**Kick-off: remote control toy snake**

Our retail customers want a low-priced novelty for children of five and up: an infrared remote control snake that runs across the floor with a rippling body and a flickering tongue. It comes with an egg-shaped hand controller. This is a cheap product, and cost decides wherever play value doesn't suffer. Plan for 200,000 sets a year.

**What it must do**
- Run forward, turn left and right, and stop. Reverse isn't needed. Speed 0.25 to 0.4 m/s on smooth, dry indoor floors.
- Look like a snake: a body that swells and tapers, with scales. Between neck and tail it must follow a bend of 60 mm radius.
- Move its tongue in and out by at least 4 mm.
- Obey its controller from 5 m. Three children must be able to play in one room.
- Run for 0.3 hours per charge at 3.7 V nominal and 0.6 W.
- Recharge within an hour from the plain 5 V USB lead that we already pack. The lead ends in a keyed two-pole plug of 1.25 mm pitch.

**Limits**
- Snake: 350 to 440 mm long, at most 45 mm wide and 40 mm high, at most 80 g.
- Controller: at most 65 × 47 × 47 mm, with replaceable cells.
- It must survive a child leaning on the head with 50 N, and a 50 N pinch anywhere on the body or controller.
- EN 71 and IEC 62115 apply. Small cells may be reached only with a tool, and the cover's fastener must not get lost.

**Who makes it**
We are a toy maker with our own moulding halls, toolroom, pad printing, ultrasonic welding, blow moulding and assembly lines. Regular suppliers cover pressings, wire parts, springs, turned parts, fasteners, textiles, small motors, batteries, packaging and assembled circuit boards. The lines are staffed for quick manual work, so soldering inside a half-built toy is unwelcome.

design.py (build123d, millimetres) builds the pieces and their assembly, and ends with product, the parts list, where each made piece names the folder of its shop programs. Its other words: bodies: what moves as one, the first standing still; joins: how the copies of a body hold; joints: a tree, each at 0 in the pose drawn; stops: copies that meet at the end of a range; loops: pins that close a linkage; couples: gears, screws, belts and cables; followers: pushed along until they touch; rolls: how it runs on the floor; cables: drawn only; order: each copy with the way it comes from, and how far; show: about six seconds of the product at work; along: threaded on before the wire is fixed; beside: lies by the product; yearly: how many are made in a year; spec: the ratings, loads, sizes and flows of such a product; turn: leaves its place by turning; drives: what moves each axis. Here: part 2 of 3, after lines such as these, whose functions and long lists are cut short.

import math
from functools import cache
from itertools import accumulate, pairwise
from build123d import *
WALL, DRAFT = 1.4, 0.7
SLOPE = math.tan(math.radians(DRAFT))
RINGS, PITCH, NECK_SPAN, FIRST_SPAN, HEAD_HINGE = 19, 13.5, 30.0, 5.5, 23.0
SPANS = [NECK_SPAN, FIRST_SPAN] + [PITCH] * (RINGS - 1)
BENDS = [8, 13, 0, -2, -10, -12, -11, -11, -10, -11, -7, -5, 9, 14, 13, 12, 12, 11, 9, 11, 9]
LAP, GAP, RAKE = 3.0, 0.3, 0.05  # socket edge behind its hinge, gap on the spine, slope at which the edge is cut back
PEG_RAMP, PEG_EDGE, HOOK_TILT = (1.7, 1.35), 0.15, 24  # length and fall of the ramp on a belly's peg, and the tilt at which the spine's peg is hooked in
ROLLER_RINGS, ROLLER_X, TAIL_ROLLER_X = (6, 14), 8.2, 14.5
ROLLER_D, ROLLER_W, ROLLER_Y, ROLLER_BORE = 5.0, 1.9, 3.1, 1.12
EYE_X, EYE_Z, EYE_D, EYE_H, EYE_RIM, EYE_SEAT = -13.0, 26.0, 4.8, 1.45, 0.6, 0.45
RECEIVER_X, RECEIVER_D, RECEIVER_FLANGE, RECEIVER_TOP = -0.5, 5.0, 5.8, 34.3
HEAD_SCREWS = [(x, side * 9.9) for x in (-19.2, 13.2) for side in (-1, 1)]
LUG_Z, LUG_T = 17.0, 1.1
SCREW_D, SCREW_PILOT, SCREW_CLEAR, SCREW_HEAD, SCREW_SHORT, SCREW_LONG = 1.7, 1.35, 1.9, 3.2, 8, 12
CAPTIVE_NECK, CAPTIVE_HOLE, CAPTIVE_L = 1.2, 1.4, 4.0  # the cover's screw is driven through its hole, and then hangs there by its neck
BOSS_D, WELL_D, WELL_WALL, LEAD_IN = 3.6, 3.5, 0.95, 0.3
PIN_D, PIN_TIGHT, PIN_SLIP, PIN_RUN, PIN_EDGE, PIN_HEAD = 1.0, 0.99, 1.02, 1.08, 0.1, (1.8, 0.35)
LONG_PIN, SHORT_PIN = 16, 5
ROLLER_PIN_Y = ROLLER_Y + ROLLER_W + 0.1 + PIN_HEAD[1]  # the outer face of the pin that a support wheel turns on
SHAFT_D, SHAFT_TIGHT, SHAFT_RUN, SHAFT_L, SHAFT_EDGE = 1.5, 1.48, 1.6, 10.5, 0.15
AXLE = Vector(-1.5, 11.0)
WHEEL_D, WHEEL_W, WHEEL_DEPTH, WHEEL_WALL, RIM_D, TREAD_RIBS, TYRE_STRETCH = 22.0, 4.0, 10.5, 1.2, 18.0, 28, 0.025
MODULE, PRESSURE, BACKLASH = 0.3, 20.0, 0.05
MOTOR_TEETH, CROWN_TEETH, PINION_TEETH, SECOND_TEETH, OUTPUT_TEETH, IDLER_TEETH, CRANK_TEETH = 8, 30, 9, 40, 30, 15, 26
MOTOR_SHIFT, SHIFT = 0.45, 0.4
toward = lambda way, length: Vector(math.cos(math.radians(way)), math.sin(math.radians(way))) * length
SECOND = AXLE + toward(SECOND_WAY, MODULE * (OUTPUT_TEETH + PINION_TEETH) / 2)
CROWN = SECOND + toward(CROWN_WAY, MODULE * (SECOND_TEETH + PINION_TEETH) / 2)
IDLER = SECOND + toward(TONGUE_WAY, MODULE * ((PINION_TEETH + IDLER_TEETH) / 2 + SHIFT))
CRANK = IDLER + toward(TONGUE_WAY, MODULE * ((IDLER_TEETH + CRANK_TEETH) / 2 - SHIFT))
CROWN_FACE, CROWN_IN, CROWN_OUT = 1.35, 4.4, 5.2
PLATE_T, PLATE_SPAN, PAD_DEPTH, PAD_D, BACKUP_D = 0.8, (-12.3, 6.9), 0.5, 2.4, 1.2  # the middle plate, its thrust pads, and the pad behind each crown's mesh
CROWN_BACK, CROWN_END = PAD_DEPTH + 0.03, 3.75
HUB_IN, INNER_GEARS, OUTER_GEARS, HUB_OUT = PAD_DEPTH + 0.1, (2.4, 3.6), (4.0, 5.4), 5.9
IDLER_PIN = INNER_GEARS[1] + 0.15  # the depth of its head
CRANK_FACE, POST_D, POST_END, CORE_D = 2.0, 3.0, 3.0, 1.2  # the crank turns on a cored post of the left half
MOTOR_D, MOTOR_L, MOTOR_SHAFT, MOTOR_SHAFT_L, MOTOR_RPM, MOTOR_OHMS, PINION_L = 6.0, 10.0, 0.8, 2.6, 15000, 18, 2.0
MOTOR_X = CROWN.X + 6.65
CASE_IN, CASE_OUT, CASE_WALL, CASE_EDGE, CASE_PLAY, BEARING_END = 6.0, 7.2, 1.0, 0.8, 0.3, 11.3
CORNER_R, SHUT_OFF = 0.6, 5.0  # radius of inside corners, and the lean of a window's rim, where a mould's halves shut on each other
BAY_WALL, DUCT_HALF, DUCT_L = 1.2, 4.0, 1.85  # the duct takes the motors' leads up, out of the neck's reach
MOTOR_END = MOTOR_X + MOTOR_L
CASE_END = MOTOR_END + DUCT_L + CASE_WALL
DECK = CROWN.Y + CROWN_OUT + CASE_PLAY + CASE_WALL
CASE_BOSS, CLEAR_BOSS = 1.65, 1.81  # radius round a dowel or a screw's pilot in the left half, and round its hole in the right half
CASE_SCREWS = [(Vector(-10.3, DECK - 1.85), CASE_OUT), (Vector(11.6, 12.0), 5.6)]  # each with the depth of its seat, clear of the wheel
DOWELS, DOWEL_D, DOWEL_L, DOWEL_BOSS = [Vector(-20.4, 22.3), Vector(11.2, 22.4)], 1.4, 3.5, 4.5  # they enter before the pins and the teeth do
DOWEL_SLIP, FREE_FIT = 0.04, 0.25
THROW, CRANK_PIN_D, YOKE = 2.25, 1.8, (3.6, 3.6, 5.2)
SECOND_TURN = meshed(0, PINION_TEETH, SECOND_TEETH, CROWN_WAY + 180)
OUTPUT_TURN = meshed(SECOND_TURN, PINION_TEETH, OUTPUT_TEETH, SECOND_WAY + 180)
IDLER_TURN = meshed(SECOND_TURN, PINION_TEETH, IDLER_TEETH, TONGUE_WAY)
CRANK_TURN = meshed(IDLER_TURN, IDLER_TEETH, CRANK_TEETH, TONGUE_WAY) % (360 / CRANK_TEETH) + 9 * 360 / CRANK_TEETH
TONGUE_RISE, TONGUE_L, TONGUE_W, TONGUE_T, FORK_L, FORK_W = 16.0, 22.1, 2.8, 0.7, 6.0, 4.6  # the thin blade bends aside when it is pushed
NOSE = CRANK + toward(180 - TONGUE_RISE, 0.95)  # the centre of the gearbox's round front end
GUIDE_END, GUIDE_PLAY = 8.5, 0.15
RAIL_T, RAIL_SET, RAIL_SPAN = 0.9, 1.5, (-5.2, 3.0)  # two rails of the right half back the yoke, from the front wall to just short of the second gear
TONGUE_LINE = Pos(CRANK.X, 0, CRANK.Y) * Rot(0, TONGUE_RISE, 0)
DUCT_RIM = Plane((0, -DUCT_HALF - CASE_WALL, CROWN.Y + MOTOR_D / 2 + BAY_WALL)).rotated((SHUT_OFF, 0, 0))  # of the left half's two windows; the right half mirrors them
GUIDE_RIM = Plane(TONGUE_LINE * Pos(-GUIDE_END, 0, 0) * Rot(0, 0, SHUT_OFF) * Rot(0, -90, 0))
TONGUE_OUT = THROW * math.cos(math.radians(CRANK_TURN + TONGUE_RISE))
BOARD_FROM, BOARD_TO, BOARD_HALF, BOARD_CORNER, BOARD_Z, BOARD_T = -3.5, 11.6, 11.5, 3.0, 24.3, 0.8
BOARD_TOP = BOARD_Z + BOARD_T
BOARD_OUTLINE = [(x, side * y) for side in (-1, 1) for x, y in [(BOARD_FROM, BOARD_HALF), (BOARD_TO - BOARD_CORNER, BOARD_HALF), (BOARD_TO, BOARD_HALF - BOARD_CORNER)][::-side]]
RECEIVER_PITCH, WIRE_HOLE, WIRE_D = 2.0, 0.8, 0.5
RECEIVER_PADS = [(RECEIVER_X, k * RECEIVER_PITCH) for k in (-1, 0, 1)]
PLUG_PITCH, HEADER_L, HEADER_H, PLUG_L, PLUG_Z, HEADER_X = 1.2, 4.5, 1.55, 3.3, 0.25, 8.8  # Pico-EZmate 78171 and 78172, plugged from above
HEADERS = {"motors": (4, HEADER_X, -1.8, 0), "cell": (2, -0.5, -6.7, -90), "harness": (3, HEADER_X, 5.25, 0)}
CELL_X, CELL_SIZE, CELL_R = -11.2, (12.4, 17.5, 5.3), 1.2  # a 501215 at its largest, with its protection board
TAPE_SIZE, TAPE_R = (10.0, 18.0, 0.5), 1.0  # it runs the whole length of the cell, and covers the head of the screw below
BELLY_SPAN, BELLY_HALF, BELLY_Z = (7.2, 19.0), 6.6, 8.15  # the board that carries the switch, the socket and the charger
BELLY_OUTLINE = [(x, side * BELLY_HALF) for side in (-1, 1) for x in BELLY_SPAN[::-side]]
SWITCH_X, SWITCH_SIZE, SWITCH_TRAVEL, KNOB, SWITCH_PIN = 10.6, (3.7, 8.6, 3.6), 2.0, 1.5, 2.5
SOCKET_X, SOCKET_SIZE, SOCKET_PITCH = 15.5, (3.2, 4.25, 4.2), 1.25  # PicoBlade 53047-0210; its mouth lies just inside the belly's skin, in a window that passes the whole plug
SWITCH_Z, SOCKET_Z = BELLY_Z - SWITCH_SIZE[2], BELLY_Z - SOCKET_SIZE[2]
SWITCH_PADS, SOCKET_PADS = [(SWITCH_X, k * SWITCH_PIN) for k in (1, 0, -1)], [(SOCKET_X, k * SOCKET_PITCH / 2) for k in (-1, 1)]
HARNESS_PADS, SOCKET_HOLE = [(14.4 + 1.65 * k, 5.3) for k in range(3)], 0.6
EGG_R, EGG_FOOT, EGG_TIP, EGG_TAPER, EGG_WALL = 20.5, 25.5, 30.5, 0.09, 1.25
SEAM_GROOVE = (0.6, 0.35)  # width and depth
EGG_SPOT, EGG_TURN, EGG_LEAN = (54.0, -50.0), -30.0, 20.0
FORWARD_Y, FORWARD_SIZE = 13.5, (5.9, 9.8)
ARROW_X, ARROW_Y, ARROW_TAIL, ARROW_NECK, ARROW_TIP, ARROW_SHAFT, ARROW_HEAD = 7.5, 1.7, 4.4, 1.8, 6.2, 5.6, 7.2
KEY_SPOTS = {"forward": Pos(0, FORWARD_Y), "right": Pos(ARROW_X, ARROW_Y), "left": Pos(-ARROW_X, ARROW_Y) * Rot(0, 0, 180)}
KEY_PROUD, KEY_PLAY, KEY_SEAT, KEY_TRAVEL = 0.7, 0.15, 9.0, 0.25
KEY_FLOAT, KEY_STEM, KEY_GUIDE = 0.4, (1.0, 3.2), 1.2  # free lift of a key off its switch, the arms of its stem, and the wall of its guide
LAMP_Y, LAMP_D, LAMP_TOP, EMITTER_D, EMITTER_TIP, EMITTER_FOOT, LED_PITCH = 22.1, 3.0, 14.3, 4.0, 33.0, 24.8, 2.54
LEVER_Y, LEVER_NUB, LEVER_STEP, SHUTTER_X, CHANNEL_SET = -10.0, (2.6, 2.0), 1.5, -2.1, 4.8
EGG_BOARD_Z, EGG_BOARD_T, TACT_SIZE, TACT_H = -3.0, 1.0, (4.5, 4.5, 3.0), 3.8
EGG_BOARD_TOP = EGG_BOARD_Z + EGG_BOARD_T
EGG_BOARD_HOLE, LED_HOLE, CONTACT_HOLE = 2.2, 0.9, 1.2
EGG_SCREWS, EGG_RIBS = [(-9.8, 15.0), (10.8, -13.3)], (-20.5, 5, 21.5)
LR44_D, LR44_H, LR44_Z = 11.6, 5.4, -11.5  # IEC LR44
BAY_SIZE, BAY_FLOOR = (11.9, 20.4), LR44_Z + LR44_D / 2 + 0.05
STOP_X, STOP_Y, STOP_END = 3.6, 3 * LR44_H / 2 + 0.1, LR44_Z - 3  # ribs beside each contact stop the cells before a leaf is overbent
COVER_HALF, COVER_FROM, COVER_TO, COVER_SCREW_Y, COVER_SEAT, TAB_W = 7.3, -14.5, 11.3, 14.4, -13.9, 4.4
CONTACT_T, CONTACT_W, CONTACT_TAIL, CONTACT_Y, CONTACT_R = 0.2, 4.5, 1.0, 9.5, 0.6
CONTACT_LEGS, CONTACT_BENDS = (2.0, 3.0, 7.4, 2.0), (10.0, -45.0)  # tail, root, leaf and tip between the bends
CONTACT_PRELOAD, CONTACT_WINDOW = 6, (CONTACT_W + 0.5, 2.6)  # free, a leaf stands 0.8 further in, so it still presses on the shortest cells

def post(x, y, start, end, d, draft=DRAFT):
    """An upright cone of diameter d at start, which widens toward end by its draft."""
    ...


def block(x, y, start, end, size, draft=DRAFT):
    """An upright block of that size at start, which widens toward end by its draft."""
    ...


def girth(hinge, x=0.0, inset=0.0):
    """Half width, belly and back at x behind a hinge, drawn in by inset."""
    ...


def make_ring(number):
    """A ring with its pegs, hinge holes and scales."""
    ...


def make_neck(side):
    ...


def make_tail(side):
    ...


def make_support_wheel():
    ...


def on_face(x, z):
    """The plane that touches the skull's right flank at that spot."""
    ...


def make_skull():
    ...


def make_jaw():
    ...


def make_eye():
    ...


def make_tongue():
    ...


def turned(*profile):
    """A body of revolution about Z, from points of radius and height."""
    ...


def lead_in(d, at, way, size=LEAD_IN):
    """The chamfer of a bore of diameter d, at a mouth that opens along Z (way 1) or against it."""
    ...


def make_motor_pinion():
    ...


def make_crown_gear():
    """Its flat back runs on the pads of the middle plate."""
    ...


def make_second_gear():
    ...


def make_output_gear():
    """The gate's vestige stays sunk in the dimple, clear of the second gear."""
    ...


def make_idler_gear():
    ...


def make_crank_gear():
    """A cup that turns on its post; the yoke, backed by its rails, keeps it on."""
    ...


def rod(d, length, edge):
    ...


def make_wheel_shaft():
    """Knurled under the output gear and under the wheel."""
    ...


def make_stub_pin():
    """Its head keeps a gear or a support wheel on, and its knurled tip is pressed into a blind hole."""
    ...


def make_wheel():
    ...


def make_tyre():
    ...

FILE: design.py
def case_outline(grow=0.0):
    """A band round the gears and the yoke: the gear room, or, grown by its wall, the gearbox."""
    tip = lambda teeth: MODULE * (teeth / 2 + 1 - SHIFT) + CASE_PLAY
    circles = [(NOSE, DECK - CASE_WALL - NOSE.Y), (SECOND, tip(SECOND_TEETH)), (AXLE, tip(OUTPUT_TEETH)), (CROWN, CROWN_OUT + CASE_PLAY)]
    ways = [math.degrees(math.atan2((q - p).Y, (q - p).X) - math.acos((r - s) / (q - p).length)) for (p, r), (q, s) in pairwise(circles + circles[:1])]
    edges = []
    for k, (centre, r) in enumerate(circles):
        before, after, (onward, next_r) = ways[k - 1], ways[k - 1] + (ways[k] - ways[k - 1]) % 360, circles[(k + 1) % len(circles)]
        edges += [Edge.make_three_point_arc(*[centre + toward(way, r + grow) for way in (before, (before + after) / 2, after)]),
                  Edge.make_line(centre + toward(after, r + grow), onward + toward(after, next_r + grow))]
    return Face(Wire(edges))


def plate_outline(grow=0.0):
    """The part of the gearbox's outline that the middle plate fills."""
    with BuildSketch() as outline:
        add(case_outline(CASE_WALL + grow))
        with Locations((sum(PLATE_SPAN) / 2, CROWN.Y)):
            Rectangle(PLATE_SPAN[1] - PLATE_SPAN[0] + 2 * grow, 2 * DECK, mode=Mode.INTERSECT)
    return outline.face()


def make_middle_plate():
    """Clamped between the gearbox's halves, it takes the thrust of both crown gears, steadies the pins and stops the yoke"""
    pads = [(SECOND, PAD_D), (CROWN, PAD_D), (CROWN + Vector((CROWN_IN + CROWN_OUT) / 2, 0), BACKUP_D)]
    with BuildPart() as plate:
        with BuildSketch():
            add(plate_outline())
            with Locations(Pos(CRANK) * Rot(0, 0, -TONGUE_RISE)):
                RectangleRounded(2 * THROW + YOKE[0] + 0.1, YOKE[2] + 0.8, 0.3, mode=Mode.SUBTRACT)
            with Locations(CASE_SCREWS[0][0]):
                Circle(SCREW_CLEAR / 2, mode=Mode.SUBTRACT)
        extrude(amount=PLATE_T / 2, both=True)
        for at, d in pads:
            with Locations(at):
                Cylinder(d / 2, 2 * PAD_DEPTH)
        with Locations(SECOND, CROWN):
            Hole(PIN_RUN / 2)
            add(lead_in(PIN_RUN, PAD_DEPTH, 1), mode=Mode.SUBTRACT)
    return plate.part


def make_gearbox(side):
    """The left (side -1) or right (side 1) half of the gearbox"""
    bay, guide, across = MOTOR_D / 2 + 0.02, Pos(CRANK) * Rot(0, 0, -TONGUE_RISE), Plane.XZ.location
    floor, roof, slot = CROWN.Y - bay - BAY_WALL, CROWN.Y + bay + BAY_WALL, TONGUE_T / 2 + GUIDE_PLAY
    if side < 0:  # each pin's place, bore, mouth and end
        pins = [(SECOND, PIN_TIGHT, CASE_IN, LONG_PIN / 2), (CROWN, PIN_TIGHT, CROWN_END + 0.1, LONG_PIN / 2), (IDLER, PIN_TIGHT, CASE_IN, IDLER_PIN + SHORT_PIN)]
    else:
        pins = [(SECOND, PIN_SLIP, CASE_IN, LONG_PIN / 2 + 0.1), (CROWN, PIN_D + FREE_FIT, CROWN_END + 0.1, LONG_PIN / 2 + 0.1)]
    (front_screw, _), (rear_screw, rear_seat) = CASE_SCREWS
    (front_dowel, rear_dowel), boss_d = DOWELS, 2 * (CASE_BOSS if side < 0 else CLEAR_BOSS)

    def slab(x0, x1, z0, z1, deep, at=Pos(), mode=Mode.ADD):
        add(across * at * block((x0 + x1) / 2, (z0 + z1) / 2, 0, deep, (x1 - x0, z1 - z0), -DRAFT), mode=mode)

    def boss(at, start, end, d, draft=DRAFT, mode=Mode.ADD):
        add(across * post(at.X, at.Y, start, end, d, draft), mode=mode)

    with BuildPart() as half:
        with BuildSketch(Plane.XZ):
            add(case_outline(CASE_WALL))
        extrude(amount=CASE_OUT, taper=DRAFT)
        fillet(half.faces().sort_by(Axis.Y)[0].edges(), CASE_EDGE)
        slab(CROWN.X, MOTOR_END + BAY_WALL, floor, roof, CASE_OUT)  # motor bay
        with BuildPart():  # duct
            slab(MOTOR_END - 1.5, CASE_END, CROWN.Y - 2.5, roof + 1, DUCT_HALF + CASE_WALL)
            split(bisect_by=DUCT_RIM, keep=Keep.BOTTOM)
        with BuildPart():  # tongue guide
            slab(-GUIDE_END - 1, -THROW, -slot - 1.05, slot + 1.05, TONGUE_W / 2 + 1.2, guide)
            split(bisect_by=GUIDE_RIM, keep=Keep.BOTTOM)
        slab(BOARD_FROM - 0.85, BOARD_FROM + 1, DECK - 0.8, BOARD_Z, CASE_OUT - 0.1)  # the board's seats and stops
        slab(BOARD_FROM - 0.85, BOARD_FROM - 0.05, BOARD_Z - 1, BOARD_TOP - 0.2, CASE_OUT - 0.1)
        slab(BOARD_TO - 0.7, BOARD_TO + 0.95, roof - 0.5, BOARD_Z, CASE_OUT)
        slab(BOARD_TO + 0.05, BOARD_TO + 0.95, BOARD_Z - 1, BOARD_TOP - 0.2, CASE_OUT)
        slab(SWITCH_X + 1.9, SOCKET_X - 1.8, BELLY_Z + BOARD_T, floor + 0.5, 1.8)  # backs the belly board
        boss(rear_screw, CASE_OUT - 0.1 if side < 0 else rear_seat, 0, boss_d + 0.15)
        for at in DOWELS:
            boss(at, DOWEL_BOSS, 0, boss_d)
        for x, y in HEAD_SCREWS[1::2]:
            slab(x - 2, x + 2, LUG_Z - 0.09, LUG_Z + LUG_T + 0.09, y + 0.3)
            with BuildSketch(Plane.XY.offset(LUG_Z - 1)):
                with Locations((x, -y - 2)):
                    SlotCenterToCenter(4, SCREW_CLEAR, rotation=90)
            extrude(amount=3, mode=Mode.SUBTRACT)
        with BuildPart(mode=Mode.SUBTRACT) as room:  # for the gears
            with BuildSketch(Plane.XZ):
                add(case_outline())
            extrude(amount=CASE_IN, taper=DRAFT)
            fillet(room.faces().sort_by(Axis.Y)[0].edges(), CORNER_R)
        boss(front_screw, 0, CASE_IN + 0.5, boss_d)
        with BuildSketch(Plane.XZ):
            add(plate_outline(0.05))
        extrude(amount=PLATE_T / 2, mode=Mode.SUBTRACT)
        with BuildPart(mode=Mode.SUBTRACT):  # the motor's cradle
            with BuildSketch(Plane.YZ.offset(MOTOR_X - 1)):
                with Locations((0, CROWN.Y)):
                    SlotCenterToCenter(MOTOR_D, 2 * bay)
            extrude(amount=MOTOR_L + 2)
            slab(MOTOR_X - 0.08, MOTOR_END + 0.08, CROWN.Y - 4, CROWN.Y + 4, CASE_OUT, mode=Mode.INTERSECT)
        slab(CROWN.X, MOTOR_X + 1, CROWN.Y - 1.9, CROWN.Y + 1.9, 5, mode=Mode.SUBTRACT)  # for the pinion
        slab(MOTOR_END - 0.5, MOTOR_END + DUCT_L, CROWN.Y - 1.4, roof + 1, DUCT_HALF, mode=Mode.SUBTRACT)  # for the leads
        slab(-GUIDE_END - 1, 0, -slot, slot, TONGUE_W / 2 + 0.12, guide, Mode.SUBTRACT)
        boss(AXLE, BEARING_END, CASE_IN + 0.5, BOSS_D)
        for at, d, mouth_at, end in pins:
            boss(at, end + 1, CASE_IN + 0.5, d + 2 * WELL_WALL)
            if mouth_at < CASE_IN:
                boss(at, mouth_at, CASE_IN + 0.5, d + 2 * WELL_WALL)
        for at, d, mouth_at, end in [(AXLE, SHAFT_RUN, CASE_IN, BEARING_END), *pins]:
            with BuildSketch(Plane.XZ):
                with Locations(at):
                    Circle(d / 2)
            extrude(amount=end, mode=Mode.SUBTRACT)
            add(across * Pos(at) * lead_in(d, mouth_at, -1), mode=Mode.SUBTRACT)
        if side < 0:
            add(across * Pos(CRANK) * turned((0, POST_END), (POST_D / 2 - LEAD_IN, POST_END), (POST_D / 2, POST_END + LEAD_IN), (POST_D / 2, CASE_IN + 0.5), (0, CASE_IN + 0.5)))
            boss(CRANK, POST_END + 1, CASE_OUT + 0.5, CORE_D, mode=Mode.SUBTRACT)
            for at in DOWELS:
                add(across * Pos(at) * turned((0, 0.5), (DOWEL_D / 2, 0.5), (DOWEL_D / 2, 0), (DOWEL_D / 2 - DOWEL_L * SLOPE, 0.5 - DOWEL_L), (DOWEL_D / 2 - LEAD_IN, -DOWEL_L), (0, -DOWEL_L)))
                boss(at, BAY_WALL, CASE_OUT + 0.5, CORE_D, mode=Mode.SUBTRACT)
            for at, _ in CASE_SCREWS:
                boss(at, CASE_OUT + 0.5, -0.5, SCREW_PILOT - 0.07, 0.55, Mode.SUBTRACT)
        else:
            for way in (-1, 1):  # the yoke's rails
                add(across * guide * block(sum(RAIL_SPAN) / 2, way * RAIL_SET, YOKE[1] / 2 + GUIDE_PLAY, CASE_IN + 0.5, (RAIL_SPAN[1] - RAIL_SPAN[0], RAIL_T)))
            boss(front_dowel, 0, CASE_OUT + 0.5, DOWEL_D + FREE_FIT, 0.55, Mode.SUBTRACT)
            add(across * Pos(front_dowel) * lead_in(DOWEL_D + FREE_FIT, 0, -1), mode=Mode.SUBTRACT)
            for depth, grow, reach, taper in ((0, 0, CASE_OUT + 0.5, -DRAFT), (-0.1, LEAD_IN + 0.1, LEAD_IN + 0.2, 45)):  # the rear dowel's slot and its lead-in
                with BuildSketch(Plane.XZ.offset(depth)):
                    SlotCenterPoint(rear_dowel, rear_dowel + (rear_dowel - SECOND).normalized() * FREE_FIT / 2, DOWEL_D + DOWEL_SLIP + 2 * grow)
                extrude(amount=reach, taper=taper, mode=Mode.SUBTRACT)
            for at, _ in CASE_SCREWS:
                boss(at, 0, CASE_OUT + 0.5, SCREW_CLEAR, 0.55, Mode.SUBTRACT)
            boss(rear_screw, rear_seat, CASE_OUT + 0.5, WELL_D, mode=Mode.SUBTRACT)
            mirror(about=Plane.XZ, mode=Mode.REPLACE)
    return half.part


def make_main_board():
    with BuildPart() as board:
        with BuildSketch():
            Polygon(*BOARD_OUTLINE, align=None)
            with Locations(*RECEIVER_PADS):
                Circle(WIRE_HOLE / 2, mode=Mode.SUBTRACT)
        extrude(amount=BOARD_T)
    return board.part


def make_belly_board():
    with BuildPart() as board:
        with BuildSketch():
            Polygon(*BELLY_OUTLINE, align=None)
            with Locations(*SWITCH_PADS, *HARNESS_PADS):
                Circle(WIRE_HOLE / 2, mode=Mode.SUBTRACT)
            with Locations(*SOCKET_PADS):
                Circle(SOCKET_HOLE / 2, mode=Mode.SUBTRACT)
        extrude(amount=BOARD_T)
    return board.part


def make_tape():
    with BuildPart() as tape:
        with BuildSketch():
            RectangleRounded(*TAPE_SIZE[:2], TAPE_R)
        extrude(amount=TAPE_SIZE[2])
    return tape.part


# ======== egg ========

def egg_curve(inset=0.0):
    """The egg's profile at +X, drawn in by inset."""
    points = []
    for t in (math.pi * k / 16 for k in range(17)):
        r = (EGG_R * (1 - EGG_TAPER ** 2 / 2) - inset) * math.sin(t) * (1 + EGG_TAPER * math.cos(t))
        points.append(Vector(round(r, 6), (EGG_TIP - EGG_FOOT) / 2 - ((EGG_TIP + EGG_FOOT) / 2 - inset) * math.cos(t)))
    return Edge.make_spline(points, [Vector(1, 0, 0), Vector(-1, 0, 0)], scale=False)


@cache
def egg_body(inset=0.0, side=1, angle=360.0):
    """The egg as a solid; a smaller angle leaves the part on that side of the seam."""
    curve = egg_curve(inset)
    profile = Face(Wire([curve, Edge.make_line(curve @ 1, curve @ 0)])).rotate(Axis.Y, side * (angle - 180) / 2)
    return Solid.revolve(profile, angle, Axis((0, 0, 0), (0, -side, 0)))


def on_seam(y, inset=0.0, side=-1):
    """A place on the seam, on the egg's right (side 1) or left: X outward, Y along the seam."""
    curve = egg_curve(inset)
    point = Vector(curve.intersect(Plane.XZ.offset(-y)).vertices()[0])
    outward = curve.tangent_at(point).cross(Vector(0, 0, 1))
    return Plane((side * point.X, y, 0), x_dir=(side * outward.X, outward.Y, 0), z_dir=(0, 0, 1)).location


def seam_openings(grow=0.0):
    """The notches in both shells for the emitter and the channel lever."""
    with BuildPart() as openings:
        with Locations(on_seam(LEVER_Y)):
            Box(5, LEVER_NUB[0] + 2 * LEVER_STEP + 0.5 + 2 * grow, LEVER_NUB[1] + 0.3 + 2 * grow)
        with Locations((0, EGG_TIP, 0)):
            Cylinder(EMITTER_D / 2 + 0.08 + grow, 6, rotation=(90, 0, 0))
    return openings.part


def seam_groove():
    """The shadow groove that runs round the seam, half in each shell."""
    with BuildPart() as groove:
        Box(3 * EGG_R, 3 * EGG_TIP, SEAM_GROOVE[0])
        curve = egg_curve(SEAM_GROOVE[1])
        extrude(Face(Wire([curve, curve.mirror(Plane.YZ)])), amount=1, both=True, mode=Mode.SUBTRACT)
    return groove.part


def key_outline(arrow, grow=0.0, blunt=0.0):
    """A key's outline, grown all round; blunt rounds the corners of an arrow's head."""
    with BuildSketch() as outline:
        if arrow:
            side = [(-ARROW_TAIL, ARROW_SHAFT / 2), (ARROW_NECK - 0.9, ARROW_SHAFT / 2), (ARROW_NECK, ARROW_HEAD / 2)]
            Polygon(*[(x, -y) for x, y in side], (ARROW_TIP, 0), *reversed(side), align=None)
            offset(amount=grow, kind=Kind.INTERSECTION)
            if blunt:
                fillet(outline.vertices().sort_by(Axis.X)[2:], blunt)
            fillet(outline.vertices().sort_by(Axis.X)[:2], max(1.3 + grow, 0.3))
        else:
            RectangleRounded(FORWARD_SIZE[0] + 2 * grow, FORWARD_SIZE[1] + 2 * grow, 1.8 + grow)
    return outline.face()


def key_prism(arrow, grow, start=KEY_SEAT, narrowing=1, blunt=0.0):
    """A key's outline, raised through the shell with draft."""
    rise = EGG_R + 2 - start
    return Solid.make_loft([Pos(0, 0, z) * key_outline(arrow, g, blunt).outer_wire() for z, g in ((start, grow), (start + rise, grow - narrowing * rise * SLOPE))], ruled=True)


def make_egg_front():
    with BuildPart() as fittings:
        add([at * key_prism(name != "forward", KEY_PLAY + KEY_GUIDE, KEY_SEAT + KEY_FLOAT, -1, KEY_GUIDE) for name, at in KEY_SPOTS.items()])
        add([post(x, y, EGG_BOARD_TOP, EGG_R, BOSS_D - 0.1) for x, y in EGG_SCREWS])
        add(egg_body(EGG_WALL / 2), mode=Mode.INTERSECT)
    with BuildPart() as front:
        add(egg_body(0, 1, 180))
        add(egg_body(EGG_WALL), mode=Mode.SUBTRACT)
        add(fittings.part)
        inside = front.faces().filter_by(GeomType.REVOLUTION).sort_by(SortBy.AREA)[0]
        fillet([edge for root in inside.inner_wires() for edge in root.edges()], CORNER_R)  # the roots of the keys' guides and of the posts
        add([at * key_prism(name != "forward", KEY_PLAY + 0.11) for name, at in KEY_SPOTS.items()], mode=Mode.SUBTRACT)
        add([post(x, y, EGG_BOARD_TOP + 9, EGG_BOARD_Z, SCREW_PILOT - 0.12, 0.5) for x, y in EGG_SCREWS] + [post(0, LAMP_Y, EGG_R, 0, LAMP_D)], mode=Mode.SUBTRACT)
        add([seam_openings(), seam_groove()], mode=Mode.SUBTRACT)
    return front.part


def make_key(arrow):
    at, foot = KEY_SPOTS["right" if arrow else "forward"].inverse(), EGG_BOARD_TOP + TACT_H
    with BuildPart() as hollow:
        add(key_prism(arrow, -0.95, KEY_SEAT - 2))
        add(at * egg_body(1.3 - KEY_PROUD), mode=Mode.INTERSECT)
        add(block(0, 0, foot, EGG_R + 2, (KEY_STEM[0], 12) if arrow else (12, KEY_STEM[0]), 0.6), mode=Mode.SUBTRACT)
    with BuildPart() as stem:
        add([block(0, 0, foot, EGG_R + 2, size, 0.6) for size in (KEY_STEM, KEY_STEM[::-1])])
        add(at * egg_body(0.7 - KEY_PROUD), mode=Mode.INTERSECT)
    with BuildPart() as key:
        add(key_prism(arrow, 0.1))
        add(at * egg_body(-KEY_PROUD), mode=Mode.INTERSECT)
        with BuildSketch(Plane.XY.offset(KEY_SEAT)):
            add(key_outline(arrow, 0.9))
        extrude(amount=-1)
        add(hollow.part, mode=Mode.SUBTRACT)
        add(stem.part)
        if not arrow:  # the wriggle that marks the forward key
            with BuildPart(mode=Mode.PRIVATE) as mark:
                with BuildSketch(Plane.XY.offset(KEY_SEAT)):
                    with BuildLine():
                        Spline(*[(0.3 * (-1) ** k, 1.6 * k) for k in range(-2, 3)])
                    trace(line_width=0.5)
                extrude(amount=EGG_R)
                add(at * egg_body(0.25 - KEY_PROUD), mode=Mode.SUBTRACT)
            add(mark.part, mode=Mode.SUBTRACT)
    return key.part


def cover_prism(grow):
    """The cell cover's outline, through the back of the egg."""
    with BuildPart() as prism:
        with BuildSketch(Plane.XY.offset(-8)):
            with Locations((0, (COVER_FROM + COVER_TO) / 2)):
                RectangleRounded(2 * (COVER_HALF + grow), COVER_TO - COVER_FROM + 2 * grow, 2 + grow)
            with Locations((0, COVER_SCREW_Y - 2.5)):
                SlotCenterToCenter(5, 2 * (3.3 + grow), rotation=90)
        extrude(amount=-EGG_R)
    return prism.part


def tab_window(grow=0.0):
    """The window under the shell that takes the cover's tab."""
    with BuildPart() as window:
        add(block(0, COVER_FROM + 0.5, -EGG_R, -5, (TAB_W + 0.3 + grow, 5.2 + grow)))
        add(egg_body(EGG_WALL - 0.05 - grow / 2, -1), mode=Mode.INTERSECT)
    return window.part


def cell_stops():
    """Two ribs at each end of the bay, with a ramp that leads the cells in"""
    wall, root = BAY_SIZE[1] / 2 + 0.5, BAY_FLOOR + 0.3
    face = STOP_Y + (root - STOP_END) * SLOPE
    side = [(STOP_Y, root), (wall, root), (wall, STOP_END - 1), (face + 0.7, STOP_END - 1), (face, STOP_END)]
    flank = lambda x, way: Wire.make_polygon([(x + way * (0.6 - (root - z) * SLOPE), y, z) for y, z in side])
    with BuildPart() as stops:
        add([Solid.make_loft([flank(x, -1), flank(x, 1)], ruled=True) for x in (-STOP_X, STOP_X)])
        mirror(about=Plane.XZ)
    return stops.part


def make_egg_back():
    floor = BAY_FLOOR + 1
    with BuildPart() as ledge:
        add(cover_prism(1.1))
        add(egg_body(2 * EGG_WALL), mode=Mode.SUBTRACT)
    with BuildPart() as fittings:
        add(ledge.part)
        add([block(0, 0, floor, -EGG_R, (BAY_SIZE[0] + 2, BAY_SIZE[1] + 2)), post(0, COVER_SCREW_Y, COVER_SEAT + 1, -EGG_R, WELL_D + 4.3), post(0, COVER_SCREW_Y, COVER_SEAT + SCREW_SHORT - 0.5, COVER_SEAT, BOSS_D + 0.2)])
        add([post(x, y, EGG_BOARD_Z, -EGG_R, WELL_D + 2 * WELL_WALL) for x, y in EGG_SCREWS])
        add([block(side * (BAY_SIZE[0] / 2 + 0.4), 0, EGG_BOARD_Z, floor - 0.5, (1, BAY_SIZE[1])) for side in (-1, 1)])
        for y in EGG_RIBS:  # they stand just inside the front shell and locate it
            for at in (on_seam(y, EGG_WALL, side) for side in (-1, 1)):
                add([at * block(-0.7, 0, 1.2, -12, (1, 1)), at * block(0.2, 0, -0.15, -12, (1.6, 0.9))])
        add(egg_body(EGG_WALL / 2, -1), mode=Mode.INTERSECT)
    with BuildPart() as recess:
        add(cover_prism(0.15))
        add(egg_body(EGG_WALL + 0.02, -1), mode=Mode.SUBTRACT)
    with BuildPart() as back:
        add(egg_body(0, -1, 180))
        add(egg_body(EGG_WALL, -1), mode=Mode.SUBTRACT)
        add(fittings.part)
        add(recess.part, mode=Mode.SUBTRACT)
        add(tab_window(), mode=Mode.SUBTRACT)
        add([block(0, 0, BAY_FLOOR, -EGG_R - 1, BAY_SIZE), post(0, COVER_SCREW_Y, COVER_SEAT, -EGG_R, WELL_D + 2.4)], mode=Mode.SUBTRACT)
        add(cell_stops())
        add([post(x, y, EGG_BOARD_Z - 1, -EGG_R, WELL_D) for x, y in EGG_SCREWS], mode=Mode.SUBTRACT)
        add(post(0, COVER_SCREW_Y, COVER_SEAT + CAPTIVE_L - 1.2, -EGG_R, SCREW_CLEAR + 0.1), mode=Mode.SUBTRACT)  # room for the undone thread
        with BuildSketch(Plane.XY.offset(EGG_BOARD_Z)):
            with Locations(*EGG_SCREWS):
                Circle(SCREW_CLEAR / 2)
            with Locations((0, COVER_SCREW_Y)):
                Circle(SCREW_PILOT / 2)
        extrude(amount=-12, mode=Mode.SUBTRACT)
        with BuildSketch(Plane.XY.offset(floor)):  # each contact bears on the outer edge of its window, which spares its solder joint
            with GridLocations(0, 2 * CONTACT_Y + CONTACT_T - CONTACT_WINDOW[1], 1, 2):
                Rectangle(*CONTACT_WINDOW)
        extrude(amount=BAY_FLOOR - floor, mode=Mode.SUBTRACT)
        add([seam_openings(), seam_groove()], mode=Mode.SUBTRACT)
    return back.part


def make_cell_cover():
    """The cover over the cells, with a tab at one end and a captive screw at the other"""
    with BuildPart() as tab:
        add(block(0, COVER_FROM - 0.4, -EGG_R, COVER_SEAT + 0.7, (TAB_W, 1.8), 0))
        add(egg_body(EGG_WALL + 0.1, -1), mode=Mode.INTERSECT)
        add(block(0, COVER_FROM + 0.6, -EGG_R, -5, (TAB_W, 1.2), 0))
        add(egg_body(EGG_WALL + 1.45, -1), mode=Mode.SUBTRACT)
    with BuildPart() as fittings:
        add(tab.part)
        add([post(0, COVER_SCREW_Y, COVER_SEAT, -EGG_R, WELL_D + 2 * WELL_WALL), block(0, 0, LR44_Z - LR44_D / 2 - 0.1, -EGG_R, (1.2, 3 * LR44_H - 2))])
        add(egg_body(EGG_WALL / 2, -1), mode=Mode.INTERSECT)
    with BuildPart() as cover:
        add(cover_prism(0))
        add(egg_body(0, -1), mode=Mode.INTERSECT)
        add(egg_body(EGG_WALL, -1), mode=Mode.SUBTRACT)
        add(fittings.part)
        add(post(0, COVER_SCREW_Y, COVER_SEAT - 1, -EGG_R, WELL_D), mode=Mode.SUBTRACT)
        with Locations((0, COVER_SCREW_Y, COVER_SEAT)):
            Cylinder(CAPTIVE_HOLE / 2, 4, mode=Mode.SUBTRACT)
    return cover.part


def make_channel_lever():
    with BuildPart() as lever:
        with BuildSketch(Plane.YZ.offset(SHUTTER_X)):
            RectangleRounded(*LEVER_NUB, 0.4)
        extrude(amount=0.6 - SHUTTER_X)
        with BuildSketch(Plane.YZ.offset(SHUTTER_X)):
            with Locations((0, -0.45)):
                RectangleRounded(LEVER_NUB[0] + 4 * LEVER_STEP, 4.5, 1)
        extrude(amount=-1)
        with BuildSketch(Plane.YZ.offset(SHUTTER_X - 1)):
            with Locations((0, EGG_BOARD_TOP + 0.7)):
                Rectangle(3.2, 2.7)
                Rectangle(1.26, 0.76, mode=Mode.SUBTRACT)
        extrude(amount=1.2 - SHUTTER_X - CHANNEL_SET)
    return lever.part


def make_contact():
    """A leaf that presses on the cells, with a solder tail; drawn from the tail's tip along X, bent toward +Z"""
    tail, root, leaf, tip = CONTACT_LEGS
    r = CONTACT_R + CONTACT_T / 2
    with BuildPart() as contact:
        with BuildSketch(Plane.XZ):
            with BuildLine():
                line = Line((0, CONTACT_T / 2), (tail + root, CONTACT_T / 2))
                for angle, leg in zip(CONTACT_BENDS, (leaf, tip)):
                    bend = JernArc(line @ 1, line % 1, r, angle)
                    line = Line(bend @ 1, bend @ 1 + (bend % 1) * leg)
            trace(line_width=CONTACT_T)
        extrude(amount=CONTACT_W / 2, both=True)
        with Locations(*[(0, side * (CONTACT_TAIL + CONTACT_W) / 2, 0) for side in (-1, 1)]):
            Box(2 * tail, CONTACT_W, 2, mode=Mode.SUBTRACT)
    return contact.part


def egg_board_outline():
    """The controller board's corners: it follows the shell, with a flat for the channel switch."""
    rim = [on_seam(y, 3.4, 1).position for y in (-21, -17, -10, 0, 10, 17, 22)]
    flat = [(on_seam(LEVER_Y) * Pos(0.05 - CHANNEL_SET, along, 0)).position for along in (-7.5, 7.5)]
    tip = Vector(3.6, EMITTER_FOOT + 1.4)
    left = [Vector(-p.X, p.Y) for p in (tip, *rim[:2:-1])]
    return [(round(p.X, 1), round(p.Y, 1)) for p in (*rim, tip, *left, *flat, Vector(-rim[0].X, rim[0].Y))]


def make_egg_board():
    with BuildPart() as board:
        with BuildSketch():
            Polygon(*egg_board_outline(), align=None)
            with Locations(*EGG_SCREWS):
                Circle(EGG_BOARD_HOLE / 2, mode=Mode.SUBTRACT)
            with Locations(*[(side * LED_PITCH / 2, y) for side in (-1, 1) for y in (LAMP_Y, EMITTER_FOOT)]):
                Circle(LED_HOLE / 2, mode=Mode.SUBTRACT)
            with Locations((0, -CONTACT_Y), (0, CONTACT_Y)):
                Circle(CONTACT_HOLE / 2, mode=Mode.SUBTRACT)
        extrude(amount=EGG_BOARD_T)
    return board.part


# ======== bought parts ========

def make_screw(length, captive=False):
    plain = [(0.15, -length), (SCREW_D / 2, 1.36 - length), (SCREW_D / 2, 0)]
    necked = [(0.4, -length), (SCREW_D / 2, 0.6 - length), (SCREW_D / 2, -CAPTIVE_L), (CAPTIVE_NECK / 2, -CAPTIVE_L), (CAPTIVE_NECK / 2, 0)]
    with BuildPart() as screw:
        add(turned((0, -length), *(necked if captive else plain), (SCREW_HEAD / 2, 0), (SCREW_HEAD / 2, 0.8), (1.1, 1.4), (0, 1.4)))
        with BuildSketch(Plane.XY.offset(1.4)):
            Rectangle(1.7, 0.4)
            Rectangle(0.4, 1.7)
        extrude(amount=-0.75, mode=Mode.SUBTRACT)
    return screw.part


def make_gear_pin():
    return rod(PIN_D, LONG_PIN, PIN_EDGE)


def make_motor_can():
    bore = MOTOR_SHAFT / 2 + 0.02
    return turned((bore, 0), (bore, -1), (2.6, -1), (2.6, 1.5 - MOTOR_L), (0, 1.5 - MOTOR_L), (0, -MOTOR_L), (MOTOR_D / 2, -MOTOR_L), (MOTOR_D / 2, -0.2), (MOTOR_D / 2 - 0.2, 0))


def make_motor_rotor():
    return turned((0, MOTOR_SHAFT_L), (0, 1.6 - MOTOR_L), (2.5, 1.6 - MOTOR_L), (2.5, -1.1), (MOTOR_SHAFT / 2, -1.1), (MOTOR_SHAFT / 2, MOTOR_SHAFT_L))


def domed(d, flange, height):
    """The body of a leaded optical part, standing on its flange."""
    with BuildPart() as body:
        with BuildSketch(Plane.XZ):
            with BuildLine():
                Polyline((0, height), (0, 0), (flange / 2, 0), (flange / 2, 1), (d / 2, 1), (d / 2, height - d / 2))
                TangentArc((d / 2, height - d / 2), (0, height), tangent=(0, 1))
            make_face()
        revolve(axis=Axis.Z)
    return body.part


def make_receiver():
    with BuildPart() as receiver:
        add(domed(RECEIVER_D, RECEIVER_FLANGE, RECEIVER_TOP - BOARD_TOP))
        with BuildSketch():
            with GridLocations(0, RECEIVER_PITCH, 1, 3):
                Circle(0.3)
        extrude(amount=-BOARD_T - 0.6)
    return receiver.part


def make_lamp():
    with BuildPart() as lamp:
        add(Pos(0, 0, LAMP_TOP - 5.2) * domed(LAMP_D, LAMP_D + 0.8, 5.2))
        with BuildSketch(Plane.XY.offset(LAMP_TOP - 5.2)):
            with GridLocations(LED_PITCH, 0, 2, 1):
                Circle(0.35)
        extrude(amount=EGG_BOARD_Z - 0.5 - LAMP_TOP + 5.2)
    return lamp.part

def make_emitter():
    with BuildPart() as emitter:
        add(Pos(0, EMITTER_TIP - 6.5, 0) * Rot(-90, 0, 0) * domed(EMITTER_D, EMITTER_D + 0.6, 6.5))
        for side in (-1, 1):
            with BuildLine() as lead:
                FilletPolyline(*[(side * LED_PITCH / 2, y, z) for y, z in ((EMITTER_TIP - 6, 0), (EMITTER_FOOT, 0), (EMITTER_FOOT, EGG_BOARD_Z - 0.5))], radius=0.8)
            with BuildSketch(Plane(lead.line @ 0, z_dir=lead.line % 0)):
                Circle(0.35)
            sweep(path=lead.line)
    return emitter.part


def cased(size, hollow=None, pins=(), radius=0.0):
    """A small boxed part standing on Z = 0, with a hollow (size, place) and solder pins on top."""
    with BuildPart() as part:
        Box(*size, align=(Align.CENTER, Align.CENTER, Align.MIN))
        if radius:
            fillet(part.edges(), radius)
        if hollow:
            with Locations(hollow[1]):
                Box(*hollow[0], mode=Mode.SUBTRACT)
        for x, y in pins:
            with Locations((x, y, size[2] + 0.75)):
                Box(0.3, 0.4, 1.5)
    return part.part


def make_slider(plate, knob, at):
    """The moving part of a slide switch: its carrier, and the knob at that place."""
    with BuildPart() as slider:
        Box(*plate)
        with Locations(at):
            Box(*knob)
    return slider.part


def make_cell():
    return cased(CELL_SIZE, radius=CELL_R)


def make_socket():
    return cased(SOCKET_SIZE, ((2.2, 3.3, 6), (0, 0, 0)), [(0, y) for _, y in SOCKET_PADS])


def make_plug(poles, fit=0.0):
    """Its leads leave toward +X; the cut corners key it."""
    with BuildPart() as housing:
        with BuildSketch(Plane.XY.offset(PLUG_Z)) as outline:
            Rectangle(PLUG_L + fit, PLUG_PITCH * poles + 0.8 + fit)
            chamfer(outline.vertices().group_by(Axis.X)[0], 0.4)
        extrude(amount=HEADER_H - PLUG_Z)
    return housing.part


def make_header(poles):
    with BuildPart() as header:
        add(cased((HEADER_L, PLUG_PITCH * poles + 1.8, HEADER_H), ((HEADER_L, PLUG_PITCH * poles - 0.4, 2), (HEADER_L / 2, 0, PLUG_Z + 1.25))))
        add(make_plug(poles, -0.02), mode=Mode.SUBTRACT)
    return header.part


def make_power_slider():
    return make_slider((2.5, 3.5, 1.5), (KNOB, KNOB, 2.6), (0, 0, -1.9))


def make_channel_slider():
    return make_slider((1.6, 3.0, 0.9), (2.0, 1.3, 0.8), (1.8, 0, 0))


def make_power_switch():
    with BuildPart() as case:
        add(cased(SWITCH_SIZE, ((2.6, 3.5 + SWITCH_TRAVEL, 1.6), (0, 0, 1.2)), [(0, y) for _, y in SWITCH_PADS]))
        Box(KNOB + 0.1, KNOB + SWITCH_TRAVEL, 1, mode=Mode.SUBTRACT)
    return case.part


def make_channel_switch():
    with BuildPart() as case:
        add(cased((2.6, 9.7, 1.4), ((1.7, 3.1 + 2 * LEVER_STEP, 1.0), (0, 0, 0.7))))
        with Locations((1.3, 0, 0.7)):
            Box(1.2, 1.3 + 2 * LEVER_STEP, 0.9, mode=Mode.SUBTRACT)
    return case.part


def make_tact_switch():
    with BuildPart() as case:
        add(cased(TACT_SIZE))
        add(turned((0, 1.5 - KEY_TRAVEL), (1.7, 1.5 - KEY_TRAVEL), (1.7, 2.5), (1.3, 2.5), (1.3, TACT_H), (0, TACT_H)), mode=Mode.SUBTRACT)
    return case.part


def make_tact_plunger():
    return turned((0, 1.5), (1.65, 1.5), (1.65, 2.5), (1.25, 2.5), (1.25, TACT_H), (0, TACT_H))


def make_lr44():
    return turned((0, 0), (LR44_D / 2, 0), (LR44_D / 2, LR44_H - 0.6), (4.6, LR44_H - 0.3), (4.4, LR44_H), (0, LR44_H))


# ======== places ========

LEFT, RIGHT = SIDES = -1, 1
HEAD_AT = Rot(0, 0, 90)
# the head, the neck, the rings and the tail, each about the hinge ahead of it
FRAMES = list(accumulate(zip([HEAD_HINGE, *SPANS], BENDS), lambda at, step: at * Pos(step[0], 0, 0) * Rot(0, 0, step[1]), initial=HEAD_AT))
LUGS = [FRAMES[n + 1] * Pos(ROLLER_X, 0, ROLLER_D / 2) for n in ROLLER_RINGS] + [FRAMES[-1] * Pos(TAIL_ROLLER_X, 0, ROLLER_D / 2)]
ROLLERS = [at * Rot(side * 90, 0, 0) for at in LUGS for side in SIDES]  # Z points inboard
EGG_RISE = -egg_curve().rotate(Axis.Z, -EGG_LEAN).bounding_box().min.Y
EGG_AT = Pos(*EGG_SPOT, EGG_RISE) * Rot(0, 0, EGG_TURN) * Rot(90 - EGG_LEAN, 0, 0)
LEVER_AT = EGG_AT * on_seam(LEVER_Y)
CHANNEL_AT = LEVER_AT * Pos(-CHANNEL_SET - 1.3, 0, EGG_BOARD_TOP)
TACTS = [EGG_AT * at * Pos(0, 0, EGG_BOARD_TOP) for at in KEY_SPOTS.values()]
UPWARD = Rot(180, 0, 0)  # for a screw that goes in from below


def geared(at, side, turn=0.0, depth=0.0):
    """The place of a part on a cross axis of the head, turned up from aft."""
    return HEAD_AT * Pos(at.X, side * depth, at.Y) * Rot(-side * 90, 0, -side * turn)


def motor_at(side):
    return HEAD_AT * Pos(MOTOR_X, side * MOTOR_D / 2, CROWN.Y) * Rot(0, -90, 0)


def eye_at(side):
    seat = on_face(EYE_X, EYE_Z).offset(-EYE_SEAT)
    return HEAD_AT * Plane((seat.origin.X, side * seat.origin.Y, seat.origin.Z), z_dir=(seat.z_dir.X, side * seat.z_dir.Y, seat.z_dir.Z)).location


def contact_at(side):
    return EGG_AT * Plane((0, side * (CONTACT_Y + CONTACT_T / 2), EGG_BOARD_Z + CONTACT_LEGS[0]), x_dir=(0, 0, -1), z_dir=(0, -side, 0)).location


STUB_PINS = [geared(IDLER, LEFT, 0, IDLER_PIN)] + [at * Pos(0, 0, -ROLLER_PIN_Y) for at in ROLLERS]
PLUGGED = {name: Pos(x, y, BOARD_TOP) * Rot(0, 0, turn) for name, (_, x, y, turn) in HEADERS.items()}


if __name__ == "__main__":
    eye, can, rotor, pinion = make_eye(), make_motor_can(), make_motor_rotor(), make_motor_pinion()
    crown_gear, second_gear, output_gear = make_crown_gear(), make_second_gear(), make_output_gear()
    shaft, wheel, tyre, support_wheel = make_wheel_shaft(), make_wheel(), make_tyre(), make_support_wheel()
    long_pin, short_pin, screw, long_screw = make_gear_pin(), make_stub_pin(), make_screw(SCREW_SHORT), make_screw(SCREW_LONG)
    arrow_key, tact, plunger, contact, lr44 = make_key(True), make_tact_switch(), make_tact_plunger(), make_contact(), make_lr44()
    assembly = Compound(children=[
        HEAD_AT * make_jaw(),  # Jaw-1
        HEAD_AT * make_skull(),  # Skull-1
        *[eye_at(side) * eye for side in SIDES],  # Eye
        *[HEAD_AT * Pos(x, y, LUG_Z - 1) * UPWARD * screw for x, y in HEAD_SCREWS],  # Head screw
        HEAD_AT * make_gearbox(LEFT),  # Gearbox left-1
        HEAD_AT * make_gearbox(RIGHT),  # Gearbox right-1
        geared(Vector(), LEFT) * make_middle_plate(),  # Middle plate-1
        *[geared(at, RIGHT, 0, seat) * long_screw for at, seat in CASE_SCREWS],  # Gearbox screw
        *[geared(at, LEFT, 0, -LONG_PIN / 2) * long_pin for at in (SECOND, CROWN)],  # Gear pin
        *[at * short_pin for at in STUB_PINS],  # Stub pin
        *[motor_at(side) * can for side in SIDES],  # Motor
        *[motor_at(side) * rotor for side in SIDES],  # Motor rotor
        *[motor_at(side) * Pos(0, 0, MOTOR_SHAFT_L - PINION_L) * Rot(0, 0, 180 / MOTOR_TEETH) * pinion for side in SIDES],  # Motor pinion
        *[geared(CROWN, side) * crown_gear for side in SIDES],  # Crown gear
        *[geared(SECOND, side, SECOND_TURN) * second_gear for side in SIDES],  # Second gear
        *[geared(AXLE, side, OUTPUT_TURN) * output_gear for side in SIDES],  # Output gear
        *[geared(AXLE, side, 0, OUTER_GEARS[0]) * shaft for side in SIDES],  # Wheel shaft
        *[geared(AXLE, side, 0, WHEEL_DEPTH) * wheel for side in SIDES],  # Wheel
        *[geared(AXLE, side, 0, WHEEL_DEPTH) * tyre for side in SIDES],  # Tyre
        geared(IDLER, LEFT, IDLER_TURN) * make_idler_gear(),  # Idler gear-1
        geared(CRANK, LEFT, CRANK_TURN) * make_crank_gear(),  # Crank gear-1
        HEAD_AT * TONGUE_LINE * Pos(TONGUE_OUT, 0, 0) * make_tongue(),  # Tongue-1
        HEAD_AT * Pos(0, 0, BOARD_Z) * make_main_board(),  # Main board-1
        HEAD_AT * Pos(RECEIVER_X, 0, BOARD_TOP) * make_receiver(),  # Receiver-1
        HEAD_AT * PLUGGED["cell"] * make_header(2),  # Lead header-1
        HEAD_AT * PLUGGED["cell"] * make_plug(2),  # Lead plug-1
        HEAD_AT * PLUGGED["motors"] * make_header(4),  # Drive header-1
        HEAD_AT * PLUGGED["motors"] * make_plug(4),  # Drive plug-1
        HEAD_AT * PLUGGED["harness"] * make_header(3),  # Harness header-1
        HEAD_AT * PLUGGED["harness"] * make_plug(3),  # Harness plug-1
        HEAD_AT * Pos(CELL_X, 0, DECK) * make_tape(),  # Foam tape-1
        HEAD_AT * Pos(CELL_X, 0, DECK + TAPE_SIZE[2]) * make_cell(),  # Battery-1
        HEAD_AT * Pos(0, 0, BELLY_Z) * make_belly_board(),  # Belly board-1
        HEAD_AT * Pos(SWITCH_X, 0, SWITCH_Z) * make_power_switch(),  # Power switch-1
        HEAD_AT * Pos(SWITCH_X, SWITCH_TRAVEL / 2, SWITCH_Z + 1.2) * make_power_slider(),  # Power slider-1
        HEAD_AT * Pos(SOCKET_X, 0, SOCKET_Z) * make_socket(),  # Charge socket-1
        FRAMES[1] * make_neck(1),  # Neck top-1
        FRAMES[1] * make_neck(-1),  # Neck bottom-1
        FRAMES[2] * make_ring(1),  # Ring 1-1
        FRAMES[3] * make_ring(2),  # Ring 2-1
        FRAMES[4] * make_ring(3),  # Ring 3-1
        FRAMES[5] * make_ring(4),  # Ring 4-1
        FRAMES[6] * make_ring(5),  # Ring 5-1
        FRAMES[7] * make_ring(6),  # Ring 6-1
        FRAMES[8] * make_ring(7),  # Ring 7-1
        FRAMES[9] * make_ring(8),  # Ring 8-1
        FRAMES[10] * make_ring(9),  # Ring 9-1
        FRAMES[11] * make_ring(10),  # Ring 10-1
        FRAMES[12] * make_ring(11),  # Ring 11-1
        FRAMES[13] * make_ring(12),  # Ring 12-1
        FRAMES[14] * make_ring(13),  # Ring 13-1
        FRAMES[15] * make_ring(14),  # Ring 14-1
        FRAMES[16] * make_ring(15),  # Ring 15-1
        FRAMES[17] * make_ring(16),  # Ring 16-1
        FRAMES[18] * make_ring(17),  # Ring 17-1
        FRAMES[19] * make_ring(18),  # Ring 18-1
        FRAMES[20] * make_ring(19),  # Ring 19-1
        FRAMES[-1] * make_tail(1),  # Tail top-1
        FRAMES[-1] * make_tail(-1),  # Tail bottom-1
        *[at * Pos(0, 0, -ROLLER_Y - ROLLER_W) * support_wheel for at in ROLLERS],  # Support wheel
        EGG_AT * make_egg_back(),  # Egg back-1
        EGG_AT * make_egg_front(),  # Egg front-1
        EGG_AT * make_cell_cover(),  # Cell cover-1
        *[EGG_AT * Pos(x, y, EGG_BOARD_Z - 1) * UPWARD * screw for x, y in EGG_SCREWS],  # Egg screw
        EGG_AT * Pos(0, COVER_SCREW_Y, COVER_SEAT - 1) * UPWARD * make_screw(SCREW_SHORT, captive=True),  # Cover screw-1
        EGG_AT * Pos(0, 0, EGG_BOARD_Z) * make_egg_board(),  # Egg board-1
        EGG_AT * KEY_SPOTS["forward"] * make_key(False),  # Forward key-1
        *[EGG_AT * KEY_SPOTS[way] * arrow_key for way in ("right", "left")],  # Arrow key
        *[at * tact for at in TACTS],  # Key switch
        *[at * plunger for at in TACTS],  # Key plunger
        CHANNEL_AT * make_channel_switch(),  # Channel switch-1
        CHANNEL_AT * Pos(0, 0, 0.7) * make_channel_slider(),  # Channel slider-1
        LEVER_AT * make_channel_lever(),  # Channel lever-1
        EGG_AT * Pos(0, LAMP_Y, 0) * make_lamp(),  # Lamp-1
        EGG_AT * make_emitter(),  # Emitter-1
        *[contact_at(side) * contact for side in SIDES],  # Cell contact
        *[EGG_AT * Pos(0, (k - 1.5) * LR44_H, LR44_Z) * Rot(-90, 0, 0) * lr44 for k in range(3)],  # Button cell
    ])


# ======== product ========

def spot(frame, x=0.0, y=0.0, z=0.0):
    return [round(v, 4) for v in (frame * Pos(x, y, z)).position]


def heading(frame, x=0.0, y=0.0, z=0.0):
    return [round(v, 5) for v in ((frame * Pos(x, y, z)).position - frame.position).normalized()]


def made(name, material, finish, **more):
    return {name: {"folder": name.lower().replace(" ", "_"), "material": material, "finish": finish, **more}}


def bought(name, what, material, finish, grams):
    return {name: {"bought": what, "material": material, "finish": finish, "grams": grams}}


def hinge(name, at, axis, on="head"):
    return {"name": name, "type": "hinge", "on": on, "moves": name, "at": at, "axis": axis}


def slide(name, at, axis, **more):
    return {"name": name, "type": "slide", "on": "head", "moves": name, "at": at, "axis": axis, **more}


def put(copies, way, travel=25):
    return {"put": copies if isinstance(copies, list) else [copies], "from": way, "travel": travel}


def group(name, first, *steps):
    return {"group": name, "steps": [{"put": first if isinstance(first, list) else [first]}, *steps]}


def wire(colour, *points):
    """A lead in the head, through points and directions."""
    return {"d": WIRE_D, "finish": f"{colour} plastic", "through": [["head", spot(HEAD_AT, *at), heading(HEAD_AT, *way)] for at, way in points]}


def pole(name, k):
    """Where a lead enters its plug, and the way that it goes in."""
    at = PLUGGED[name] * Pos(PLUG_L / 2, (k - (HEADERS[name][0] - 1) / 2) * PLUG_PITCH, (PLUG_Z + HEADER_H) / 2)
    return tuple(at.position), heading(at, x=-1)


def motor_lead(side, k):
    """It rises in the gearbox's duct, and runs forward over the motor bay."""
    end, way = pole("motors", 2 * (side == RIGHT) + k)
    y, r = side * MOTOR_D / 2 + (k - 0.5) * PLUG_PITCH, LEAD_BEND
    drift = end[1] - y
    colour = ("blue", "red")[::-side][k]  # the gear trains are mirrored, so the right motor is wired to turn the other way
    return wire(colour, ((MOTOR_END, y, CROWN.Y), (1, 0, 0)), ((MOTOR_END + r, y, CROWN.Y + r), (0, 0, 1)), ((MOTOR_END + r, y, CROWN.Y + 3.7), (0, 0, 1)),
                ((MOTOR_END - 1, y + drift / 3.6, CROWN.Y + 6.4), (-1, drift / 6, 0.55)), ((BOARD_TO + 0.3, *end[1:]), way), (end, way))


def cell_lead(k):
    """It loops from the end of the cell to its plug."""
    end, way = pole("cell", k)
    x, out = CELL_X + 3 - k * PLUG_PITCH, -CELL_SIZE[1] / 2
    r = LEAD_BEND + 0.7 * k
    return wire(("black", "red")[k], ((x, out, end[2]), (0, -1, 0)), ((x + r, out - r, end[2]), (1, 0, 0)), ((end[0] - r, out - r, end[2]), (1, 0, 0)), ((end[0], out, end[2]), way), (end, way))


def harness_lead(k):
    """It rises from the belly board beside the motor bay, behind the head's screw."""
    end, way = pole("harness", 2 - k)
    x, y = MOTOR_END - 1.5 + 0.65 * k, CASE_OUT + 0.55
    return wire(("yellow", "red", "black")[k], ((*HARNESS_PADS[k], BELLY_Z + BOARD_T), (0, 0, 1)), ((x, y, 13.4), (0, 0, 1)), ((x, y, 20), (0, 0, 1)),
                ((x - 1.2 - 0.2 * k, end[1] + 0.3 + 0.7 * k, 23.7), (-0.7, -0.15 - 0.25 * k, 0.8)), ((BOARD_TO + 0.3, *end[1:]), way), (end, way))


def hooked(part, number):
    """A segment is tilted to hook the spine's peg in, and swung down about the socket's lip until the belly's peg snaps home. The first ring has the socket, and is hooked over its peg."""
    at, (lip, lift) = FRAMES[number + 1], (-LAP, WALL + 0.2) if number == 1 else (LAP, -WALL / 2)
    return {"put": [part], "turn": {"at": spot(at, lip, 0, girth(number, 0, WALL / 2)[2]), "axis": heading(at, y=-1), "angle": HOOK_TILT},
            "path": [[lift * v for v in UP], [12 * v for v in heading(at, x=1)]]}


def pins_in(link):
    return [f"Stub pin-{k + 1}" for k, (body, _) in CARRIERS.items() if body == link]


def slither(step):
    lean = [0] + [WAVE_LEAN * min(1, (k + 1) / 4) * math.sin(2 * math.pi * (k / WAVE_RINGS - step / 6)) for k in range(len(BENDS))]
    bends = {name: round(b - a - bend, 1) for name, (a, b), bend in zip(HINGES, pairwise(lean), BENDS)}
    supports = {f"support {k}": round(math.degrees(2 * STRIDE * step / ROLLER_D)) for k in CARRIERS}
    return {"move": {"roll": STRIDE * step, **bends, **supports}, "seconds": 0.45, "steady": True}


GREEN, WHITE, RED, BLACK, SHELL = "#45c12c plastic", "white plastic", "#e8262a plastic", "black plastic", "#f4e6ee plastic"
STAINLESS = "stainless steel 304"
WAVE_LEAN, WAVE_RINGS, STRIDE = 30.0, 14, 31.5
HANDS, COPY = {LEFT: "left", RIGHT: "right"}, {LEFT: 1, RIGHT: 2}
UP, DOWN, AFT, TO_LEFT, TO_RIGHT = [0, 0, 1], [0, 0, -1], heading(HEAD_AT, x=1), heading(HEAD_AT, y=LEFT), heading(HEAD_AT, y=RIGHT)
OUTBOARD, EGG_FRONT, EGG_BACK = {LEFT: TO_LEFT, RIGHT: TO_RIGHT}, heading(EGG_AT, z=1), heading(EGG_AT, z=-1)
LINKS = ["head", "neck", *(f"ring {n}" for n in range(1, RINGS + 1)), "tail"]
SHELLS = ["Skull-1", "Neck top-1", *(f"Ring {n}-1" for n in range(1, RINGS + 1)), "Tail top-1"]
HINGES = ["head hinge", "neck hinge", *(f"ring hinge {n}" for n in range(1, RINGS)), "tail hinge"]
CARRIERS = dict(enumerate((carrier for carrier in (*((f"ring {n}", f"Ring {n}-1") for n in ROLLER_RINGS), ("tail", "Tail bottom-1")) for _ in SIDES), 1))  # by support wheel
KEYS = {"forward key": "Forward key-1", "right key": "Arrow key-1", "left key": "Arrow key-2"}
MOTOR = f"coreless DC motor 6 x 10, 3.7 V 0.3 W, {MOTOR_OHMS} ohm, {MOTOR_RPM} rpm under load, knurled shaft"
POWER, TACT, CHANNEL = "slide switch SPDT 0.5 A, SS12D00", "tact switch 4.5 x 4.5 x 3.8, TL3305A", "slide switch SP3T 0.3 A, side knob"
CONNECTORS = {"Lead": "cell", "Harness": "harness", "Drive": "motors"}
PLUGS = {f"{lead} plug-1": f"{lead} header-1" for lead in CONNECTORS}
LEAD_BEND = 3 * WIRE_D + 0.05

product = {
    "name": "Infrared remote-control snake",
    "yearly": 200000,
    "pieces": {
        **made("Skull", "ABS", GREEN), **made("Jaw", "ABS", WHITE), **made("Eye", "ABS", "#d9d6cf plastic"), **made("Tongue", "PP", RED),
        **made("Neck top", "ABS", GREEN), **made("Neck bottom", "ABS", GREEN), **made("Tail top", "ABS", GREEN), **made("Tail bottom", "ABS", GREEN),
        **{name: piece for n in range(1, RINGS + 1) for name, piece in made(f"Ring {n}", "ABS", GREEN).items()},
        **made("Gearbox left", "ABS", BLACK), **made("Gearbox right", "ABS", BLACK), **made("Middle plate", "acetal (POM)", WHITE),
        **made("Motor pinion", "PA6", WHITE), **made("Crown gear", "PA6", WHITE), **made("Second gear", "PA6", WHITE),
        **made("Output gear", "acetal (POM)", WHITE), **made("Idler gear", "acetal (POM)", WHITE), **made("Crank gear", "acetal (POM)", WHITE),
        **made("Wheel shaft", STAINLESS, "stainless steel"), **made("Stub pin", STAINLESS, "stainless steel"),
        **made("Wheel", "ABS", BLACK), **made("Tyre", "TPE", "black rubber"),
        **made("Support wheel", "acetal (POM)", "#e4e4dc plastic"), **made("Main board", "FR4", "green plastic"), **made("Belly board", "FR4", "green plastic"), **made("Foam tape", "foam", WHITE),
        **made("Egg front", "ABS", SHELL), **made("Egg back", "ABS", SHELL), **made("Cell cover", "ABS", SHELL),
        **made("Forward key", "ABS", RED), **made("Arrow key", "ABS", RED), **made("Channel lever", "ABS", RED),
        **made("Egg board", "FR4", "green plastic"), **made("Cell contact", "phosphor bronze", "nickel", flexible=True),
        **{name: {"bought": f"TAPPING {SCREW_D}x{SCREW_SHORT}"} for name in ("Head screw", "Egg screw")},
        "Cover screw": {"bought": f"captive pan-head tapping screw {SCREW_D} x {SCREW_SHORT}, necked shank, cross recess", "material": "steel", "finish": "zinc steel", "grams": 0.15,
                        "threads": [{"male": True, "d": SCREW_D, "pitch": -0.64, "from": [0, 0, -CAPTIVE_L], "to": [0, 0, -SCREW_SHORT]}]},
        "Gearbox screw": {"bought": f"TAPPING {SCREW_D}x{SCREW_LONG}"}, "Gear pin": {"bought": f"ISO2338 {PIN_D:g}x{LONG_PIN}"},
